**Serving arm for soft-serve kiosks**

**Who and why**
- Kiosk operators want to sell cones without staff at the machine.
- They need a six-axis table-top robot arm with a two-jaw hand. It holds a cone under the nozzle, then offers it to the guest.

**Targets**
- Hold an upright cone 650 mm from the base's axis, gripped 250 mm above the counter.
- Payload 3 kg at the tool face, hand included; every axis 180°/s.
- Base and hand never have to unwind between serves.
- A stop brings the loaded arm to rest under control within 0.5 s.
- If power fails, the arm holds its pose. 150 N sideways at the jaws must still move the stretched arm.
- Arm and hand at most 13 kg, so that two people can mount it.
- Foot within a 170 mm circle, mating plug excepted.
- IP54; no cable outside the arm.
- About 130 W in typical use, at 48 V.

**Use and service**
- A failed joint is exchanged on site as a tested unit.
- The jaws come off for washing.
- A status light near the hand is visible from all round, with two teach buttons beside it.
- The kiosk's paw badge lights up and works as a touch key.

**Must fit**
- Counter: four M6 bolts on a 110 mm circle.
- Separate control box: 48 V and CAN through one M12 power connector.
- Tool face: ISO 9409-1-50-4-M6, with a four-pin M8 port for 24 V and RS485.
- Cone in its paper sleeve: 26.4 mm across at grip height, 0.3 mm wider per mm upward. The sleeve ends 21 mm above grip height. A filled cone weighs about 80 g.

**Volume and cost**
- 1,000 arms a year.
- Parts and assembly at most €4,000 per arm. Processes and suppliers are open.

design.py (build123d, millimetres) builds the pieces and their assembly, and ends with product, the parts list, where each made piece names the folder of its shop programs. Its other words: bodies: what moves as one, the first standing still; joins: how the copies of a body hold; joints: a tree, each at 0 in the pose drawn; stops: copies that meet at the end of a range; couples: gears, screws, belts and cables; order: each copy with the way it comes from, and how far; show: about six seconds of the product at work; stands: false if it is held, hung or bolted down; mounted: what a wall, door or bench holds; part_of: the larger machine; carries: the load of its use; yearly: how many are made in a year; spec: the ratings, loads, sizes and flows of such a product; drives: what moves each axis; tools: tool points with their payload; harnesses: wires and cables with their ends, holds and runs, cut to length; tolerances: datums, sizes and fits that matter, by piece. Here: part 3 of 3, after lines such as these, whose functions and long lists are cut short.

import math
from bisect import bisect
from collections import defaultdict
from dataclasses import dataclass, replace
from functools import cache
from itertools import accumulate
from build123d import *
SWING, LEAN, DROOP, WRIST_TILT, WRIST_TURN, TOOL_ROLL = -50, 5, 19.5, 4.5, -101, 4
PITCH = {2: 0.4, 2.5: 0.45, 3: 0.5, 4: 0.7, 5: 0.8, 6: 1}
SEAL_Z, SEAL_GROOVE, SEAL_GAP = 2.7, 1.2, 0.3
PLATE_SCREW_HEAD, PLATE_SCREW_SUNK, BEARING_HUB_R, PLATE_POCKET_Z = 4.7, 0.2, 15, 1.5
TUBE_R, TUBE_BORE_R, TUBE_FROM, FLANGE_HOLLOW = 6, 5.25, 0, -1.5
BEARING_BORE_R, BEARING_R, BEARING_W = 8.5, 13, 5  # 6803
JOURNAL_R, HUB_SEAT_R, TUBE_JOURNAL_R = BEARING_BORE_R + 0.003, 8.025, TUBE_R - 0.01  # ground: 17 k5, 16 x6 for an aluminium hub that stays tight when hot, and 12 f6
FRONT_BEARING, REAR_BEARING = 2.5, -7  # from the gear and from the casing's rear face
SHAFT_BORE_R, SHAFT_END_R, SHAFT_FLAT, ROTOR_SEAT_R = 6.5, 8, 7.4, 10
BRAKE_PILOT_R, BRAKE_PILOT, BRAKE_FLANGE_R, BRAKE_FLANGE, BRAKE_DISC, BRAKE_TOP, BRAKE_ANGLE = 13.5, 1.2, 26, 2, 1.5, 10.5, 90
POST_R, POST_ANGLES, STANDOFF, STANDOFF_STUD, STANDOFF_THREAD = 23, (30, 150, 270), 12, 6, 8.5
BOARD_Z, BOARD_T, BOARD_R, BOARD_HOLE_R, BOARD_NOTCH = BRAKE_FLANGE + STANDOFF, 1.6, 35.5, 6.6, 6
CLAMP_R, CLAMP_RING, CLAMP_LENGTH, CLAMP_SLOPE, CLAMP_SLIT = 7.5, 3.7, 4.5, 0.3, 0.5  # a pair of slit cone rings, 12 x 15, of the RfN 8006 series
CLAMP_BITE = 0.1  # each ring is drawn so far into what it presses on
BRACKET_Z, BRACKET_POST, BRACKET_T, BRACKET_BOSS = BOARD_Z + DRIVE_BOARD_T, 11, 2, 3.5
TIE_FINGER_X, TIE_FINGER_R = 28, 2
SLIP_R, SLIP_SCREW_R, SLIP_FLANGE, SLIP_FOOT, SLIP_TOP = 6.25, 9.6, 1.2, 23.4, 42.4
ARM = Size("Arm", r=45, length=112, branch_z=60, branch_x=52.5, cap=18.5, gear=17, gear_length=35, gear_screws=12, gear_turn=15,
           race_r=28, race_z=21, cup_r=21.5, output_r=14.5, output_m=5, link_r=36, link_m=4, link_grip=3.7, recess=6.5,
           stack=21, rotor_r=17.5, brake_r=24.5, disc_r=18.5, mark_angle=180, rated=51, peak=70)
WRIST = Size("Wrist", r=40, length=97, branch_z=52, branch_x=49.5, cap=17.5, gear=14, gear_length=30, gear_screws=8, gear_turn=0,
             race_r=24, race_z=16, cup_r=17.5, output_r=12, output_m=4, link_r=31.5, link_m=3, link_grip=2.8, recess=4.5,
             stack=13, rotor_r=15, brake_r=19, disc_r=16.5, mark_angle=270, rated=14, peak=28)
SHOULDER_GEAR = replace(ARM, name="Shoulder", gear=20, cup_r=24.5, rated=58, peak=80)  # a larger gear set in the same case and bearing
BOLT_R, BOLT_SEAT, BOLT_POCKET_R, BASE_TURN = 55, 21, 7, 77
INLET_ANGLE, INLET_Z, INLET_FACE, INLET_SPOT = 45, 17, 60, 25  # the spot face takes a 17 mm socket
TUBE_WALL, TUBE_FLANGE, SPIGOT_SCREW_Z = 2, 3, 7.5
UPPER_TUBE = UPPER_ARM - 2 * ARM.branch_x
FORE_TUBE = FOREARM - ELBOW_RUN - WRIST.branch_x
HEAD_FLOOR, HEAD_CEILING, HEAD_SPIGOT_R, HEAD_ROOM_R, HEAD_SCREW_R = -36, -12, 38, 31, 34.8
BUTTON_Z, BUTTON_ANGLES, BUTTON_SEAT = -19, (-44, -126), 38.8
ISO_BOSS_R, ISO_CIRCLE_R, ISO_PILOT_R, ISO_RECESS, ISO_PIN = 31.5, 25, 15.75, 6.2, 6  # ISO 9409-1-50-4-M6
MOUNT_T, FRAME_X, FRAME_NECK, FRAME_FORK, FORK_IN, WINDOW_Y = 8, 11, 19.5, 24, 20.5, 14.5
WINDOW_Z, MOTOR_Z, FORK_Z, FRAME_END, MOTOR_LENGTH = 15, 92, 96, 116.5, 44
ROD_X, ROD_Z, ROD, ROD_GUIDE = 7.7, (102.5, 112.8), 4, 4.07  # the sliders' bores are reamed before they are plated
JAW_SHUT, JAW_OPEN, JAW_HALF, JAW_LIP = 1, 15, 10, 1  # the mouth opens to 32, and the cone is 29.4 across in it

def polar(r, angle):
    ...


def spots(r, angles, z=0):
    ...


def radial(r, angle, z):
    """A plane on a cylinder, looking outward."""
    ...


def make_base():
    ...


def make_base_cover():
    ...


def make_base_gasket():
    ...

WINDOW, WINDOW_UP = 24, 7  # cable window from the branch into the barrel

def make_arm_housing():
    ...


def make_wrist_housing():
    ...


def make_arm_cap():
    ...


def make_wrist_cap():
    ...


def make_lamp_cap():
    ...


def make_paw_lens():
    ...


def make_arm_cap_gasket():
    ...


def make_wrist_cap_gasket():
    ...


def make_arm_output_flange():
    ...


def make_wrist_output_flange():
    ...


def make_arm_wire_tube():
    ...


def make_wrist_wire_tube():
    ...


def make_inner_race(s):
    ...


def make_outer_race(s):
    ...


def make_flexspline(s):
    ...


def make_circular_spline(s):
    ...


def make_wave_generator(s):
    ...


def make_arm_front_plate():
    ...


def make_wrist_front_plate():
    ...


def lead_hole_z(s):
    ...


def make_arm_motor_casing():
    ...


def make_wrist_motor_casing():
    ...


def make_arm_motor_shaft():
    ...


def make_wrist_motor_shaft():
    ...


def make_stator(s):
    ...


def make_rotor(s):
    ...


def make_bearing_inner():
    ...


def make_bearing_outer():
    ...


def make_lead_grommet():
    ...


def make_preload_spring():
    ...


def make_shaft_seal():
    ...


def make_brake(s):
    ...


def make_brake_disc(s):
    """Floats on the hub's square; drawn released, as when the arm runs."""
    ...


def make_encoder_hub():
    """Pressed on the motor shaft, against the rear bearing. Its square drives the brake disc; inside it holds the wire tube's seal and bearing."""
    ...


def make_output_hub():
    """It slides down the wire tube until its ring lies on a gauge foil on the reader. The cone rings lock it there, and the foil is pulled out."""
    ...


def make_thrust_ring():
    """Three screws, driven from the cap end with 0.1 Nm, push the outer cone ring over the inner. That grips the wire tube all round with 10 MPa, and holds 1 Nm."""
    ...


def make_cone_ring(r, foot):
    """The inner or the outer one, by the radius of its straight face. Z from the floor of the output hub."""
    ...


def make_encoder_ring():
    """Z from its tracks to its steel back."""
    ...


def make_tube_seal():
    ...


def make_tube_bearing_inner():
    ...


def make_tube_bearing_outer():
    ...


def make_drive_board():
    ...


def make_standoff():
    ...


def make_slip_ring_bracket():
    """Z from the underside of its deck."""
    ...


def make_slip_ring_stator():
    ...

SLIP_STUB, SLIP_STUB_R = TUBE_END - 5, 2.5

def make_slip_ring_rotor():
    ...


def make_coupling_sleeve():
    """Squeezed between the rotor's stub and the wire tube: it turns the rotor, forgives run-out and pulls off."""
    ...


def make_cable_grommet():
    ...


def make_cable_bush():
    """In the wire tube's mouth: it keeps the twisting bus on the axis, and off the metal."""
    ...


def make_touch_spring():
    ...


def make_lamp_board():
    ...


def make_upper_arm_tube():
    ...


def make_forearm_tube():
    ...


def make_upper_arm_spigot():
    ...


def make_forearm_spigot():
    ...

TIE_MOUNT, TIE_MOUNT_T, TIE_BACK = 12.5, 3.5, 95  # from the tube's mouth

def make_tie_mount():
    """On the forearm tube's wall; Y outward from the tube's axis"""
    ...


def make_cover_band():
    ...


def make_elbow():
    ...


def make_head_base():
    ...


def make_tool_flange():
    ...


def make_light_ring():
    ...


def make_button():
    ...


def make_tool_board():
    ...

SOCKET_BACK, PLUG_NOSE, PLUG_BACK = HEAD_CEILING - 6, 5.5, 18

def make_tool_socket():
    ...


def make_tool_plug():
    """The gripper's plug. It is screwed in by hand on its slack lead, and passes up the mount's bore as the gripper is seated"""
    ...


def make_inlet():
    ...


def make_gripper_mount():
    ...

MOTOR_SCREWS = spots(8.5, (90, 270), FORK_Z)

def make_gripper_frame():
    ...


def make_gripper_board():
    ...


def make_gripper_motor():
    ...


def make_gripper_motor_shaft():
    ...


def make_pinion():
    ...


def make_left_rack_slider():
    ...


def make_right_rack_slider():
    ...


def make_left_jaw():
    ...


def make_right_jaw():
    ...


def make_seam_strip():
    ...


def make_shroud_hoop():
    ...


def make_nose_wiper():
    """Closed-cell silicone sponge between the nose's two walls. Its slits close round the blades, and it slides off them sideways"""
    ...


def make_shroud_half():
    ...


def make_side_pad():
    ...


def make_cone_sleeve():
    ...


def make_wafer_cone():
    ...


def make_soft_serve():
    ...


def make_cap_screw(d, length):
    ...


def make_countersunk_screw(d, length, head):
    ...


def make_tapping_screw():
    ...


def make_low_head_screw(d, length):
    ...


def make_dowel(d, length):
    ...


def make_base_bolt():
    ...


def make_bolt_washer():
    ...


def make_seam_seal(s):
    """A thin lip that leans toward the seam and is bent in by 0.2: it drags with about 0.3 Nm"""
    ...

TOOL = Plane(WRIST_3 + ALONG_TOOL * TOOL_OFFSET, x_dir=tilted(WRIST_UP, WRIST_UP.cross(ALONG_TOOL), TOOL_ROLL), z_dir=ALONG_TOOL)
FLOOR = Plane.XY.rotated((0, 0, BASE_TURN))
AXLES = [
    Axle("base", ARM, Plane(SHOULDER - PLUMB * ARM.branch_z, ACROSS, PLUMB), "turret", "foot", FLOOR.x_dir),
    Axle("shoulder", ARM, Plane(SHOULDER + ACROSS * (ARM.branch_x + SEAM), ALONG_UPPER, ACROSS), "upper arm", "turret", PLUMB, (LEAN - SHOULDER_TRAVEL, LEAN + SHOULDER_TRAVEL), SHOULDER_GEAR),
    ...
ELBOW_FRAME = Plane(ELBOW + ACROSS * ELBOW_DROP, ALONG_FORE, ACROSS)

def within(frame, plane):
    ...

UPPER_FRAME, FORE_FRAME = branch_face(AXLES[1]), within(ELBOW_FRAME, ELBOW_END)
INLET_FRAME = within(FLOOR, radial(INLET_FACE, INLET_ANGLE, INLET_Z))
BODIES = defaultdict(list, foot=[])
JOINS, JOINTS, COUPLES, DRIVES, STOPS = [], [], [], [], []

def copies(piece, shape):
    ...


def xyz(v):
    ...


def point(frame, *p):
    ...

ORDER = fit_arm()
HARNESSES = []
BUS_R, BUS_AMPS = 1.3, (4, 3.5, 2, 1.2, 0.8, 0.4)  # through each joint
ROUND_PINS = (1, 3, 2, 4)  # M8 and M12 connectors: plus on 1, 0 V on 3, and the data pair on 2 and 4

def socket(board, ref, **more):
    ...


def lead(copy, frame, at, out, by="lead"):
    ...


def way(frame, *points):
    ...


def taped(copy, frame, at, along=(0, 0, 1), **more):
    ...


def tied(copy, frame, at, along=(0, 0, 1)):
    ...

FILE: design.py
def harness(name, after, a, b, via, cores, cover=None, holds=None, pins=None):
    """A harness from end a to end b, pin to pin unless the pins of end a are given."""
    run = ["a", *via, "b"]
    HARNESSES.append({"name": name, "after": after, "ends": {"a": a, "b": b}, "holds": holds or {}, "runs": [{"via": run, "cover": cover} if cover else run],
                      "wires": [[net, f"a.{pins[k - 1] if pins else k}", f"b.{k}", kind, amps] for k, (net, kind, amps) in enumerate(cores, 1)]})


def cores(gauge, amps, **colours):
    return [(net, f"AWG{gauge} PTFE {colour}", amps) for colour, net in colours.items()]


def bus(amps):
    return cores(22, amps, red="+48V", black="GND") + cores(26, 0.05, yellow="CANH", green="CANL")


def rear_of(axle):
    return axle.frame.offset(axle.size.rear_z)


def inline(copy, frame, at, out, mate, **more):
    """One half of a plug pair that lies in a link."""
    return {**lead(copy, frame, at, out, "Micro-Fit 2x2"), "mates": mate, **more}


def crossing(k, part="stator"):
    """The slip ring or grommet by which the bus enters a joint's bore."""
    limited = bool(AXLES[k - 1].travel)
    return f"{'Cable grommet' if limited else 'Slip ring ' + part}-{sum(bool(axle.travel) == limited for axle in AXLES[:k])}"


def bore_socket(k, **more):
    return socket(f"Drive board-{k}", "J1", keyed="J1 and J2 are wired alike", **more)


def wire_joint(k, axle, amps):
    s, rear, drive, after, number = axle.size, rear_of(axle), f"Drive board-{k}", crossing(k), (k - 1) % 3 + 1
    if not axle.travel:
        harness(f"{axle.name} slip ring leads", after, lead(after, rear, (0, 0, SLIP_TOP), (0, 0, 1)), bore_socket(k), [36, *way(rear, (-5.5, -10.5, 45))], bus(amps))
    hole, gap = lead_hole_z(s) - s.rear_z, s.casing_r + 5
    coil = lead(f"{s.name} stator-{number}", rear, (*polar(s.stator_r - 1.7, s.lead_angle), hole), (*polar(1, s.lead_angle), 0))
    harness(f"{axle.name} motor leads", after, coil, socket(drive, "J3", fitted_in_place=True, amps=6.5),  # a contact bears so much with three of the six under load
            [86 if s is ARM else 82, *way(rear, (*polar(gap, s.lead_angle), hole + 5), (-gap, 0, BOARD_Z), (-30, 4, 30), (-21, 14, 40))],
            cores(*((20, 5.8) if s is ARM else (24, 2.1)), brown="U", blue="V", grey="W") + cores(28, 0.01, white="WINDING", black="GND"))
    harness(f"{axle.name} brake leads", after, lead(f"{s.name} brake-{number}", rear, (*polar(s.brake_r, BRAKE_ANGLE), BRAKE_TOP - 3), (*polar(1, BRAKE_ANGLE), 0)), socket(drive, "J4"),
            [70 - s.brake_r, *way(rear, (*polar(BOARD_R - 3.5, BRAKE_ANGLE), BOARD_Z), (4, 30, 30))], cores(26, 0.2, red="+48V", white="BRAKE"))


def down_the_tube(k):
    """The bus from a joint's rear end through its middle: the first end, the run up to the bore, the way through it, and the holds."""
    axle, hold = AXLES[k - 1], f"grommet {k}"
    rear, down = rear_of(axle), way(axle.frame, (0, 0, 30), (0, 0, FLANGE_HOLLOW - 1.5))
    if not axle.travel:
        return lead(crossing(k, "rotor"), rear, (0, 0, SLIP_STUB), (0, 0, -1)), [], down, {}
    grip = {"by": crossing(k), "at": point(rear, 0, 0, BRACKET_Z + BRACKET_POST + BRACKET_T / 2), "along": xyz(-rear.z_dir)}
    return bore_socket(k, fitted_in_place=True), [38, *way(rear, (-5.5, -10.5, 39)), hold], down, {hold: grip}


def up_the_branch(k):
    """The plug on a drive board, the way from the housing's cable window through the board's notch to a tie on the bracket's finger, and on from there."""
    axle, hold = AXLES[k - 1], f"finger {k}"
    s, rear, x = axle.size, rear_of(axle), TIE_FINGER_X + TIE_FINGER_R + BUS_R
    under = way(axle.frame, (s.r - 3, 0, s.branch_z + WINDOW_UP - 3)) + way(rear, (s.casing_r + 3, 0, 0))
    plug = socket(f"Drive board-{k}", "J2", fitted_in_place=True, keyed="J1 and J2 are wired alike")
    return plug, under, [hold, 46, *way(rear, (28, -5, 34), (19, -15, 40))], {hold: tied(f"Slip ring bracket-{k}", rear, (x, 0, BRACKET_Z + 4.5))}


def tube_plugs(name, s, tube, frame, length, k, spigot):
    """The plug pair on the wall in an arm tube's mouth, and the lead to it from the joint that closes the tube. Gives the lower plug."""
    pair = (0, s.r - TUBE_WALL - 4.5, length - 40)
    plug, under, over, hold = up_the_branch(k)
    harness(f"{name} lead", spigot, inline(tube, frame, pair, (0, 0, 1), f"{name} bus.b", after="@elbow" if s is ARM else "@wrist"), plug,
            [135 if s is ARM else 130, *under, *over], bus(BUS_AMPS[k - 2]), "twisted", hold)
    return inline(tube, frame, pair, (0, 0, -1), f"{name} lead.a")


def wire_arm():
    for k, axle in enumerate(AXLES, 1):
        wire_joint(k, axle, BUS_AMPS[k - 1])
    start, _, down, _ = down_the_tube(1)
    flank, pair = FLOOR.rotated((0, 0, INLET_ANGLE + 80)), (49, 0, 22)
    harness("inlet lead", "Inlet-1", lead("Inlet-1", INLET_FRAME, (0, 0, -14), (0, 0, -1)), inline("Base-1", flank, pair, (0, -1, 0), "base bus.b"), [75], bus(BUS_AMPS[0]), "twisted",
            pins=ROUND_PINS)
    harness("base bus", "@base joint", start, inline("Base-1", flank, pair, (0, 1, 0), "inlet lead.b", fitted_in_place=True),
            [149, *down, "wall", 62, *way(flank, (33, 28, 28))], bus(BUS_AMPS[0]), "twisted", {"wall": taped("Base-1", flank, (*polar(43.6, 28), 55), (*polar(6, 28), -19))})
    # These three are drawn in by a cord, which is laid through window and bore as the joint is set on its link.
    for name, bore_k, board_k, length in (("turret", 2, 1, 166), ("upper wrist", 4, 5, 138), ("lower wrist", 5, 6, 138)):
        (start, arch, down, grip), (plug, under, over, hold) = down_the_tube(bore_k), up_the_branch(board_k)
        harness(f"{name} bus", f"@{AXLES[bore_k - 1].name} joint", start, plug, [*arch, length, *down, *under, *over], bus(BUS_AMPS[bore_k - 1]), "twisted", {**grip, **hold})
    start, back, (first, length, *arch), low = up_the_branch(2)
    plug = tube_plugs("upper arm", ARM, "Upper arm tube-1", UPPER_FRAME, UPPER_TUBE, 3, "Arm spigot screw-1")
    tape = taped("Upper arm tube-1", UPPER_FRAME, (0, ARM.r - TUBE_WALL - BUS_R, UPPER_TUBE - TIE_BACK))
    harness("upper arm bus", "Arm tube screw-1", start, plug, [length, *arch[::-1], first, 138, *back[::-1], *way(UPPER_FRAME, (0, 10, 20)), "tube", 50], bus(BUS_AMPS[1]), "twisted", {**low, "tube": tape})
    start, arch, down, grip = down_the_tube(3)
    plug = tube_plugs("forearm", WRIST, "Forearm tube-1", FORE_FRAME, FORE_TUBE, 4, "Wrist spigot screw-1")
    tie = tied("Tie mount-1", FORE_FRAME, (0, WRIST.r - TUBE_WALL - TIE_MOUNT_T - BUS_R, FORE_TUBE - TIE_BACK))
    harness("forearm bus", "@elbow joint", start, plug, [*arch, 245, *down, *way(ELBOW_FRAME, (14, 0, -30)), "tube", 50], bus(BUS_AMPS[2]), "twisted", {**grip, "tube": tie})
    start, _, down, _ = down_the_tube(6)
    harness("tool bus", "Tool board-1", start, socket("Tool board-1", "J1", fitted_in_place=True), [141, *down, *way(TOOL, (-1, 2, -32), (-3, 10, -18))], bus(BUS_AMPS[5]), "twisted")

    harness("lamp cable", "Arm cap gasket-2", socket("Drive board-2", "J5"), socket("Lamp board-1", "J1"),
            [85, *way(rear_of(AXLES[1]), (-3, -33, 33), (-18, -31, 26), (-30, -16, 28), (-27, -24, 38))], cores(28, 0.07, red="+5V", white="LAMP", blue="KEY", black="GND"))
    for k, (ref, net, loop) in enumerate((("J3", "TEACH", [(10, -14, -16), (3, -20, -17), (8, -25, -22), (13, -17, -22)]),
                                          ("J4", "POINT", [(-13, -12, -16), (-20, -5, -17), (-17, 3, -19), (-10, -4, -19)])), 1):
        seat = within(TOOL, radial(BUTTON_SEAT, BUTTON_ANGLES[k - 1], BUTTON_Z))
        harness(f"{net.lower()} button leads", "Light ring-1", lead(f"Button-{k}", seat, (0, 0, -13), (0, 0, -1)), socket("Tool board-1", ref, keyed="by the leads' colour"),
                [62, *way(TOOL, *loop)], cores(28, 0.01, **{("white", "blue")[k - 1]: net}, black="GND"))
    port = cores(26, 0.4, red="+24V", black="GND") + cores(26, 0.05, yellow="A", green="B")
    harness("tool socket leads", "Light ring-1", lead("Tool socket-1", TOOL, (0, 0, SOCKET_BACK), (0, 0, -1)), socket("Tool board-1", "J2"),
            [64, *way(TOOL, (6, 2, -25), (14, 14, -23), (23, 9, -18), (20, 2, -17))], port, pins=ROUND_PINS)
    harness("gripper cable", "Gripper board-1", {**lead("Tool socket-1", TOOL, (0, 0, PLUG_BACK), (0, 0, 1), "M8 4"), "drawn": "Tool plug-1"}, socket("Gripper board-1", "J1"),
            [50, *way(TOOL, (-2, 6, 25), (-11, 8, 29), (-9, 0, 33))], port, pins=ROUND_PINS)
    harness("gripper motor leads", "Gripper board-1", lead("Gripper motor-1", TOOL, (-6, 0, MOTOR_Z - MOTOR_LENGTH), (0, 0, -1)), socket("Gripper board-1", "J2"),
            [20, *way(TOOL, (-6, 0, 42))],
            cores(28, 0.4, brown="U", blue="V", grey="W") + cores(28, 0.02, red="+3V3", black="GND", yellow="HALL1", green="HALL2", white="HALL3"))


wire_arm()

# ================================================================ assembly
# Screws into metal carry a dry threadlocking patch, and link faces a film of flange sealant. The boards are lacquered.
# Reducers, seam seals, guide rods and racks have food-grade grease.
CAP_SCREWS = {"Clamp screw": (2, 5), "Wrist flange screw": (3, 8), "Arm output screw": (5, 25), "Wrist output screw": (4, 20),
              "Gear screw": (3, 16), "Bracket screw": (2.5, 20), "Cap screw": (2.5, 20), "Arm tube screw": (4, 16),
              "Wrist tube screw": (3, 14), "Arm spigot screw": (4, 25), "Wrist spigot screw": (3, 25), "Head screw": (3, 25), "Short screw": (2.5, 8),
              "Shroud screw": (2.5, 10), "Gripper board screw": (2, 6), "Tool screw": (6, 12), "Jaw screw": (3, 14)}
SUNK_SCREWS = {"Plate screw": (2.5, 6, PLATE_SCREW_HEAD), "Cover screw": (2.5, 8, PLATE_SCREW_HEAD), "Arm radial screw": (4, 10, 8.96), "Wrist radial screw": (3, 10, 6.72)}

PINS = {"Dowel": (3, 8), "Tool pin": (6, 12)}
ARM_FLANGE_SCREW = 10

if __name__ == "__main__":
    assembly = Compound(children=[
        *copies("Base", make_base()),  # Base
        *copies("Inlet", make_inlet()),  # Inlet
        *copies("Base gasket", make_base_gasket()),  # Base gasket
        *copies("Base cover", make_base_cover()),  # Base cover
        *copies("Upper arm tube", make_upper_arm_tube()),  # Upper arm tube
        *copies("Upper arm spigot", make_upper_arm_spigot()),  # Upper arm spigot
        *copies("Cover band", make_cover_band()),  # Cover band
        *copies("Elbow", make_elbow()),  # Elbow
        *copies("Forearm tube", make_forearm_tube()),  # Forearm tube
        *copies("Tie mount", make_tie_mount()),  # Tie mount
        *copies("Forearm spigot", make_forearm_spigot()),  # Forearm spigot
        *copies("Arm housing", make_arm_housing()),  # Arm housing
        *copies("Arm cap", make_arm_cap()),  # Arm cap
        *copies("Arm cap gasket", make_arm_cap_gasket()),  # Arm cap gasket
        *copies("Arm output flange", make_arm_output_flange()),  # Arm output flange
        *copies("Arm wire tube", make_arm_wire_tube()),  # Arm wire tube
        *copies("Arm front plate", make_arm_front_plate()),  # Arm front plate
        *copies("Arm motor casing", make_arm_motor_casing()),  # Arm motor casing
        *copies("Arm motor shaft", make_arm_motor_shaft()),  # Arm motor shaft
        *copies("Arm inner race", make_inner_race(ARM)),  # Arm inner race
        *copies("Arm outer race", make_outer_race(ARM)),  # Arm outer race
        *copies("Arm flexspline", make_flexspline(ARM)),  # Arm flexspline
        *copies("Arm circular spline", make_circular_spline(ARM)),  # Arm circular spline
        *copies("Arm wave generator", make_wave_generator(ARM)),  # Arm wave generator
        *copies("Shoulder inner race", make_inner_race(SHOULDER_GEAR)),  # Shoulder inner race
        *copies("Shoulder outer race", make_outer_race(SHOULDER_GEAR)),  # Shoulder outer race
        *copies("Shoulder flexspline", make_flexspline(SHOULDER_GEAR)),  # Shoulder flexspline
        *copies("Shoulder circular spline", make_circular_spline(SHOULDER_GEAR)),  # Shoulder circular spline
        *copies("Shoulder wave generator", make_wave_generator(SHOULDER_GEAR)),  # Shoulder wave generator
        *copies("Arm stator", make_stator(ARM)),  # Arm stator
        *copies("Arm rotor", make_rotor(ARM)),  # Arm rotor
        *copies("Arm brake", make_brake(ARM)),  # Arm brake
        *copies("Arm brake disc", make_brake_disc(ARM)),  # Arm brake disc
        *copies("Arm seam seal", make_seam_seal(ARM)),  # Arm seam seal
        *copies("Wrist housing", make_wrist_housing()),  # Wrist housing
        *copies("Wrist cap", make_wrist_cap()),  # Wrist cap
        *copies("Wrist cap gasket", make_wrist_cap_gasket()),  # Wrist cap gasket
        *copies("Wrist output flange", make_wrist_output_flange()),  # Wrist output flange
        *copies("Wrist wire tube", make_wrist_wire_tube()),  # Wrist wire tube
        *copies("Wrist front plate", make_wrist_front_plate()),  # Wrist front plate
        *copies("Wrist motor casing", make_wrist_motor_casing()),  # Wrist motor casing
        *copies("Wrist motor shaft", make_wrist_motor_shaft()),  # Wrist motor shaft
        *copies("Wrist inner race", make_inner_race(WRIST)),  # Wrist inner race
        *copies("Wrist outer race", make_outer_race(WRIST)),  # Wrist outer race
        *copies("Wrist flexspline", make_flexspline(WRIST)),  # Wrist flexspline
        *copies("Wrist circular spline", make_circular_spline(WRIST)),  # Wrist circular spline
        *copies("Wrist wave generator", make_wave_generator(WRIST)),  # Wrist wave generator
        *copies("Wrist stator", make_stator(WRIST)),  # Wrist stator
        *copies("Wrist rotor", make_rotor(WRIST)),  # Wrist rotor
        *copies("Wrist brake", make_brake(WRIST)),  # Wrist brake
        *copies("Wrist brake disc", make_brake_disc(WRIST)),  # Wrist brake disc
        *copies("Wrist seam seal", make_seam_seal(WRIST)),  # Wrist seam seal
        *copies("Bearing inner ring", make_bearing_inner()),  # Bearing inner ring
        *copies("Bearing outer ring", make_bearing_outer()),  # Bearing outer ring
        *copies("Lamp cap", make_lamp_cap()),  # Lamp cap
        *copies("Paw lens", make_paw_lens()),  # Paw lens
        *copies("Lamp board", make_lamp_board()),  # Lamp board
        *copies("Preload spring", make_preload_spring()),  # Preload spring
        *copies("Shaft seal", make_shaft_seal()),  # Shaft seal
        *copies("Lead grommet", make_lead_grommet()),  # Lead grommet
        *copies("Coupling sleeve", make_coupling_sleeve()),  # Coupling sleeve
        *copies("Touch spring", make_touch_spring()),  # Touch spring
        *copies("Cable grommet", make_cable_grommet()),  # Cable grommet
        *copies("Cable bush", make_cable_bush()),  # Cable bush
        *copies("Encoder hub", make_encoder_hub()),  # Encoder hub
        *copies("Tube seal", make_tube_seal()),  # Tube seal
        *copies("Tube bearing inner ring", make_tube_bearing_inner()),  # Tube bearing inner ring
        *copies("Tube bearing outer ring", make_tube_bearing_outer()),  # Tube bearing outer ring
        *copies("Output hub", make_output_hub()),  # Output hub
        *copies("Inner cone ring", make_cone_ring(TUBE_R - CLAMP_BITE, 0)),  # Inner cone ring
        *copies("Outer cone ring", make_cone_ring(CLAMP_R + CLAMP_BITE, CLAMP_LENGTH - CLAMP_RING)),  # Outer cone ring
        *copies("Thrust ring", make_thrust_ring()),  # Thrust ring
        *copies("Motor encoder ring", make_encoder_ring()),  # Motor encoder ring
        *copies("Output encoder ring", make_encoder_ring()),  # Output encoder ring
        *copies("Standoff", make_standoff()),  # Standoff
        *copies("Drive board", make_drive_board()),  # Drive board
        *copies("Slip ring bracket", make_slip_ring_bracket()),  # Slip ring bracket
        *copies("Slip ring stator", make_slip_ring_stator()),  # Slip ring stator
        *copies("Slip ring rotor", make_slip_ring_rotor()),  # Slip ring rotor
        *copies("Head base", make_head_base()),  # Head base
        *copies("Tool board", make_tool_board()),  # Tool board
        *copies("Light ring", make_light_ring()),  # Light ring
        *copies("Tool flange", make_tool_flange()),  # Tool flange
        *copies("Button", make_button()),  # Button
        *copies("Tool socket", make_tool_socket()),  # Tool socket
        *copies("Tool plug", make_tool_plug()),  # Tool plug
        *copies("Gripper mount", make_gripper_mount()),  # Gripper mount
        *copies("Gripper frame", make_gripper_frame()),  # Gripper frame
        *copies("Gripper board", make_gripper_board()),  # Gripper board
        *copies("Gripper motor", make_gripper_motor()),  # Gripper motor
        *copies("Gripper motor shaft", make_gripper_motor_shaft()),  # Gripper motor shaft
        *copies("Pinion", make_pinion()),  # Pinion
        *copies("Left rack slider", make_left_rack_slider()),  # Left rack slider
        *copies("Right rack slider", make_right_rack_slider()),  # Right rack slider
        *copies("Left jaw", make_left_jaw()),  # Left jaw
        *copies("Right jaw", make_right_jaw()),  # Right jaw
        *copies("Shroud half", make_shroud_half()),  # Shroud half
        *copies("Side pad", make_side_pad()),  # Side pad
        *copies("Nose wiper", make_nose_wiper()),  # Nose wiper
        *copies("Seam strip", make_seam_strip()),  # Seam strip
        *copies("Shroud hoop", make_shroud_hoop()),  # Shroud hoop
        *copies("Clamp screw", make_cap_screw(*CAP_SCREWS["Clamp screw"])),  # Clamp screw
        *copies("Cone sleeve", make_cone_sleeve()),  # Cone sleeve
        *copies("Wafer cone", make_wafer_cone()),  # Wafer cone
        *copies("Soft serve", make_soft_serve()),  # Soft serve
        *copies("Tapping screw", make_tapping_screw()),  # Tapping screw
        *copies("Base bolt", make_base_bolt()),  # Base bolt
        *copies("Base washer", make_bolt_washer()),  # Base washer
        *copies("Arm flange screw", make_low_head_screw(ARM.link_m, ARM_FLANGE_SCREW)),  # Arm flange screw
        *copies("Wrist flange screw", make_cap_screw(*CAP_SCREWS["Wrist flange screw"])),  # Wrist flange screw
        *copies("Arm output screw", make_cap_screw(*CAP_SCREWS["Arm output screw"])),  # Arm output screw
        *copies("Wrist output screw", make_cap_screw(*CAP_SCREWS["Wrist output screw"])),  # Wrist output screw
        *copies("Gear screw", make_cap_screw(*CAP_SCREWS["Gear screw"])),  # Gear screw
        *copies("Bracket screw", make_cap_screw(*CAP_SCREWS["Bracket screw"])),  # Bracket screw
        *copies("Cap screw", make_cap_screw(*CAP_SCREWS["Cap screw"])),  # Cap screw
        *copies("Arm tube screw", make_cap_screw(*CAP_SCREWS["Arm tube screw"])),  # Arm tube screw
        *copies("Wrist tube screw", make_cap_screw(*CAP_SCREWS["Wrist tube screw"])),  # Wrist tube screw
        *copies("Arm spigot screw", make_cap_screw(*CAP_SCREWS["Arm spigot screw"])),  # Arm spigot screw
        *copies("Wrist spigot screw", make_cap_screw(*CAP_SCREWS["Wrist spigot screw"])),  # Wrist spigot screw
        *copies("Head screw", make_cap_screw(*CAP_SCREWS["Head screw"])),  # Head screw
        *copies("Short screw", make_cap_screw(*CAP_SCREWS["Short screw"])),  # Short screw
        *copies("Shroud screw", make_cap_screw(*CAP_SCREWS["Shroud screw"])),  # Shroud screw
        *copies("Gripper board screw", make_cap_screw(*CAP_SCREWS["Gripper board screw"])),  # Gripper board screw
        *copies("Tool screw", make_cap_screw(*CAP_SCREWS["Tool screw"])),  # Tool screw
        *copies("Jaw screw", make_cap_screw(*CAP_SCREWS["Jaw screw"])),  # Jaw screw
        *copies("Plate screw", make_countersunk_screw(*SUNK_SCREWS["Plate screw"])),  # Plate screw
        *copies("Cover screw", make_countersunk_screw(*SUNK_SCREWS["Cover screw"])),  # Cover screw
        *copies("Arm radial screw", make_countersunk_screw(*SUNK_SCREWS["Arm radial screw"])),  # Arm radial screw
        *copies("Wrist radial screw", make_countersunk_screw(*SUNK_SCREWS["Wrist radial screw"])),  # Wrist radial screw
        *copies("Dowel", make_dowel(*PINS["Dowel"])),  # Dowel
        *copies("Tool pin", make_dowel(*PINS["Tool pin"])),  # Tool pin
        *copies("Guide rod", make_dowel(ROD, 2 * FRAME_FORK)),  # Guide rod
    ])


def made(material, finish, *names):
    return {name: {"folder": name.lower().replace(" ", "_"), "material": material, "finish": finish} for name in names}


def sizes(*pieces):
    return [f"{s.name} {piece}" for piece in pieces for s in (ARM, WRIST)]


def bought(name, material, finish, grams, **more):
    return {"bought": name, "material": material, "finish": finish, "grams": grams, **more}


def thread(male, d, start, end, pitch=None):
    return {"male": male, "d": d, "pitch": pitch or PITCH[d], "from": xyz(start), "to": xyz(end)}


def reducer(s, gear_grams):
    gear = f"strain wave reducer unit size {s.gear}, 100:1, high-torque, lightweight, flangeless case {2 * s.gear_r:g} x {s.gear_length:g}, with crossed roller bearing"
    units = {f"{s.name} {piece}": bought(gear, "steel", "steel", grams)
             for piece, grams in zip(("inner race", "outer race", "flexspline", "circular spline", "wave generator"), gear_grams)}
    units[f"{s.name} circular spline"]["threads"] = [thread(False, 3, p, (*p[:2], s.gear_z - 9)) for p in spots(s.bolt_r, s.bolt_angles, s.gear_z)]
    return units


def joint_units(s, gear_grams, motor, motor_grams, brake_torque, brake_grams):
    units = reducer(s, gear_grams)
    units[f"{s.name} stator"] = bought(motor, "copper", "copper", motor_grams[0])
    units[f"{s.name} rotor"] = bought(motor, "steel", "nickel", motor_grams[1])
    brake = f"spring-applied disc brake {2 * s.brake_r:g} x {BRAKE_TOP}, flange {2 * BRAKE_FLANGE_R}, {brake_torque} Nm, 48 V, 1.2 W holding, 0.2 A to release"
    units[f"{s.name} brake"] = bought(brake, "steel", "zinc steel", brake_grams[0])
    units[f"{s.name} brake disc"] = bought(brake, "phenolic laminate", "brown plastic", brake_grams[1])
    seal = f"rotary seal with outer lip {2 * (s.flange_r - SEAL_GROOVE):g} x {2 * (s.flange_r + SEAL_GAP):g} x 1.9, PTFE-coated NBR"
    units[f"{s.name} seam seal"] = bought(seal, "rubber NBR", "black rubber", 0.5)
    return units


def shaft_seats(s):
    """The hub's seat and both bearing journals, about their sizes as drawn."""
    journals = (s.gear_z + FRONT_BEARING, s.rear_z + REAR_BEARING)
    return {"features": [{"at": [HUB_SEAT_R, 0, s.rear_z], "size": "js6", "ra": 0.4}, *({"at": [JOURNAL_R, 0, z + BEARING_W / 2], "size": "js5", "ra": 0.4} for z in journals)]}


def pose(seconds, base, shoulder, elbow, turn=0, bow=0, roll=0):
    return {"move": {"base": base, "shoulder": shoulder, "elbow": elbow, "wrist 1": shoulder + elbow + WRIST_TILT - bow, "wrist 2": turn, "wrist 3": roll - TOOL_ROLL}, "seconds": seconds}


ENCODER_RING = "axial nonius encoder ring 34.5 x 20 x 1.5, 32 and 31 pole pairs, on a steel back"
CONE_RINGS = "cone clamping element 12 x 15 x 4.5, slit, RfN 8006"
TUBE_BEARING = "sealed ball bearing 6701-2RS, 12 x 18 x 4"
SLIP_RING = "capsule slip ring 12.5 x 19, 240 V, 12 rings of 2 A, with leads for 2 x 10 A and 2 x 2 A"
GEAR_MOTOR = "brushless gear motor 22 x 44, 24 V 7 W, 107:1, 0.45 Nm, with Hall sensors"
WHITE, BLACK = "#e4e0d6 paint", "#17171a paint"

product = {
    "name": "Six-axis ice cream serving arm",
    "yearly": 1000,
    "pieces": {
        **made("aluminium A356", BLACK, "Base"),
        **made("aluminium A356", WHITE, "Elbow"),
        **made("aluminium A380", WHITE, *sizes("housing")),
        **made("aluminium 6061-T6", WHITE, "Upper arm tube", "Forearm tube"),
        **made("aluminium 6061-T6", "aluminium", *sizes("output flange", "front plate", "motor casing"), "Upper arm spigot", "Forearm spigot", "Encoder hub",
               "Output hub", "Thrust ring", "Gripper mount", "Gripper frame"),
        **made("aluminium 6061-T6", "black anodised", "Head base", "Tool flange"),
        **made("steel C45", "steel", *sizes("motor shaft"), "Pinion"),
        **made("stainless steel 304", "stainless steel", *sizes("wire tube")),
        **made("alloy steel 42CrMo4", "nickel", "Left rack slider", "Right rack slider"),
        **made("aluminium 5052-H32", "aluminium", "Base cover"),
        **made("foam", "black rubber", "Base gasket", "Nose wiper"),
        **made("PC", "#17171a plastic", *sizes("cap"), "Lamp cap"),
        **made("PC", "#b5505c plastic", "Paw lens"),
        **made("silicone", "#a8a8a2 rubber", "Light ring"),
        **made("PA6-GF30", "black plastic", "Slip ring bracket"),
        **made("ABS", "#e8e2d6 plastic", "Shroud half"),
        **made("acetal (POM)", "#e6dfcf plastic", "Left jaw", "Right jaw"),
        **made("silicone", "#3a3a38 rubber", "Cover band"),
        **made("rubber EPDM", "black rubber", *sizes("cap gasket"), "Side pad"),
        **made("FR4", "green plastic", "Drive board", "Lamp board", "Tool board", "Gripper board"),
        **joint_units(ARM, (130, 135, 35, 110, 50), "frameless brushless motor 60 x 28, 48 V 275 W, 0.875 Nm, with thermistor", (250, 84), 0.7, (90, 2)),
        **reducer(SHOULDER_GEAR, (130, 135, 50, 150, 85)),
        **joint_units(WRIST, (80, 90, 22, 95, 33), "frameless brushless motor 50 x 20, 48 V 80 W, 0.26 Nm, with thermistor", (116, 36), 0.2, (57, 1.2)),
        "Bearing inner ring": {"bought": "BEARING 6803"},
        "Bearing outer ring": {"bought": "BEARING 6803"},
        "Preload spring": bought("bearing preload wave washer 26 x 21.6", "spring steel", "steel", 0.4, flexible=True),
        "Shaft seal": bought("shaft lip seal 17 x 23 x 3, NBR", "rubber NBR", "black rubber", 1),
        "Lead grommet": bought("cable grommet for a 5 mm hole", "rubber NBR", "black rubber", 0.1),
        "Cable grommet": bought("slit cable grommet for a 13 mm hole", "rubber NBR", "black rubber", 0.7),
        "Cable bush": bought("nylon cable bush for a 10.5 mm hole, bore 5", "PA6", "white plastic", 0.3),
        "Tie mount": bought("self-adhesive cable tie mount 12.5 x 12.5", "PA6", "white plastic", 0.4),
        "Coupling sleeve": bought("silicone sleeve 4.5 x 10.7 x 5", "silicone", "white rubber", 0.4),
        "Touch spring": bought("conical touch key spring 12 x 7, tinned", "spring steel", "nickel", 0.2, flexible=True),
        "Tube seal": bought("shaft lip seal 12 x 16 x 3, NBR", "rubber NBR", "black rubber", 0.5),
        "Tube bearing inner ring": bought(TUBE_BEARING, "steel", "steel", 1.4),
        "Tube bearing outer ring": bought(TUBE_BEARING, "steel", "steel", 1.7),
        "Inner cone ring": bought(CONE_RINGS, "steel", "steel", 1, flexible=True),  # slit and springy: one closes on the tube, the other opens in the hub
        "Outer cone ring": bought(CONE_RINGS, "steel", "steel", 1.1, flexible=True),
        "Motor encoder ring": bought(ENCODER_RING, "ferrite", "dark grey plastic", 4.5),
        "Output encoder ring": bought(ENCODER_RING, "ferrite", "dark grey plastic", 4.5),
        "Standoff": bought("hexagon standoff M2.5 x 12, male and female", "steel", "zinc steel", 1.2,
                           threads=[thread(True, 2.5, (0, 0, 0), (0, 0, -STANDOFF_STUD)), thread(False, 2.5, (0, 0, STANDOFF), (0, 0, STANDOFF - STANDOFF_THREAD))]),
        "Seam strip": bought("self-adhesive silicone sponge sealing strip 1.2 x 1", "foam", "white rubber", 0.1),
        "Shroud hoop": bought("silicone O-ring 68 x 2.5, 50 Shore", "silicone", "black rubber", 1.3),
        "Tool socket": bought("M8 panel socket, 4 pins, 30 V 4 A, rear mounting, with its seal and leads", "brass", "nickel", 6,
                              threads=[thread(True, 10, (0, 0, HEAD_CEILING), (0, 0, -ISO_RECESS), 0.75), thread(False, 8, (0, 0, -ISO_RECESS), (0, 0, -ISO_RECESS - PLUG_NOSE - 1.6), 1)]),
        "Tool plug": bought("M8 cable plug, 4 pins, 30 V 4 A, short", "brass", "nickel", 6, threads=[thread(True, 8, (0, 0, -ISO_RECESS), (0, 0, -ISO_RECESS - PLUG_NOSE), 1)]),
        "Slip ring stator": bought(SLIP_RING, "plastic", "black plastic", 6),
        "Slip ring rotor": bought(SLIP_RING, "plastic", "gold", 4),
        "Inlet": bought("M12 power panel plug, L-coded, 4 pins, 63 V 16 A, with its seal and leads", "brass", "nickel", 22, threads=[thread(True, 16, (0, 0, 0), (0, 0, -9), 1.5)]),
        "Button": bought("stainless push button 10 mm, momentary, 24 V 0.1 A", "stainless steel", "stainless steel", 5, threads=[thread(True, 10, (0, 0, 0), (0, 0, -9), 0.75)]),
        "Gripper motor": bought(GEAR_MOTOR, "steel", "steel", 68, threads=[thread(False, 2.5, (x, y, MOTOR_Z), (x, y, MOTOR_Z - 5)) for x, y, _ in MOTOR_SCREWS]),
        "Gripper motor shaft": bought(GEAR_MOTOR, "steel", "steel", 3),
        "Tapping screw": {"bought": "TAPPING 2.2x6.5"},
        "Arm flange screw": bought(f"low-head socket screw DIN 7984 M{ARM.link_m}x{ARM_FLANGE_SCREW}, 10.9", "steel", "blackened steel", 1.6,
                                   threads=[thread(True, ARM.link_m, (0, 0, 0), (0, 0, -ARM_FLANGE_SCREW))]),
        "Guide rod": bought(f"hardened and ground stainless shaft {ROD} m6 x {2 * FRAME_FORK}, 54 HRC", "stainless steel 420", "stainless steel", 4.7),
        "Base washer": {"bought": "ISO7089 M6"},
        **{name: {"bought": f"ISO4762 M{d}x{length}"} for name, (d, length) in CAP_SCREWS.items()},
        **{name: {"bought": f"ISO10642 M{d}x{length}"} for name, (d, length, _) in SUNK_SCREWS.items()},
        **{name: {"bought": f"ISO2338 {d}x{length}"} for name, (d, length) in PINS.items()},
        "Base bolt": bought("stainless socket cap screw M6, as long as the counter needs", "stainless steel", "stainless steel", 9, hosted=True,
                            threads=[thread(True, 6, (0, 0, -6), (0, 0, -BOLT_SEAT - 1.6))]),
        "Plate screw": bought("countersunk screw ISO 7046 M2.5x6", "steel", "zinc steel", 0.25, threads=[thread(True, 2.5, (0, 0, -1.1), (0, 0, -6))]),
        "Cover screw": bought("stainless countersunk screw ISO 7046 M2.5x8", "stainless steel", "stainless steel", 0.3, threads=[thread(True, 2.5, (0, 0, -1.1), (0, 0, -8))]),
        "Cone sleeve": bought("paper cone sleeve", "card", "#55504c paint", 1, prop=True),
        "Wafer cone": bought("wafer cone", "wafer", "#d98c3a paint", 10, prop=True),
        "Soft serve": bought("portion of soft ice cream", "ice cream", "#e8d08a paint", 65, prop=True),
    },
    "bodies": dict(BODIES),
    "joins": JOINS,
    "joints": JOINTS,
    "stops": STOPS,
    "couples": COUPLES,
    "drives": DRIVES,
    "tools": [{"on": "Tool flange-1", "at": xyz(TOOL.origin), "payload_kg": 3}],
    "tolerances": {**{f"{s.name} motor shaft": shaft_seats(s) for s in (ARM, WRIST)}, "Encoder hub": {"features": [{"at": [SHAFT_END_R, 0, 0], "size": "H7", "ra": 0.8}]}},
    "harnesses": HARNESSES,
    "order": ORDER,
    "show": [
        {"light": True, "seconds": 0.2},
        pose(0.4, 3, 2, -1), pose(0.4, 0, 5, -3), pose(0.4, -2, 3, 1), pose(0.4, 0, 2, 3),
        pose(1.0, 25, -15, 0, turn=70),
        pose(1.6, 95, 30, -50, turn=10),
        pose(0.5, 95, 30, -50, turn=10, bow=15, roll=-25), pose(0.5, 95, 30, -50, turn=10),
        {"move": {"grip": 1, "cone": 110}, "seconds": 0.7},
        {"move": {"grip": JAW_OPEN}, "seconds": 0.6},
        {"move": {"grip": 0, "cone": 0}, "seconds": 0.7},
        pose(1.7, 0, 0, 0, bow=WRIST_TILT, roll=TOOL_ROLL),
    ],
    "carries": [{"on": ["Tool flange-1"], "newtons": 30}],
    "stands": False,
    "mounted": ["Base-1"],
    "part_of": "ice cream kiosk",
    "spec": {"grams": 10100, "volts": 48, "watts": 130, "ip": 54,
             "mates": [["Base-1", "PCD 110"], ["Tool flange-1", "PCD 50"]]},
}
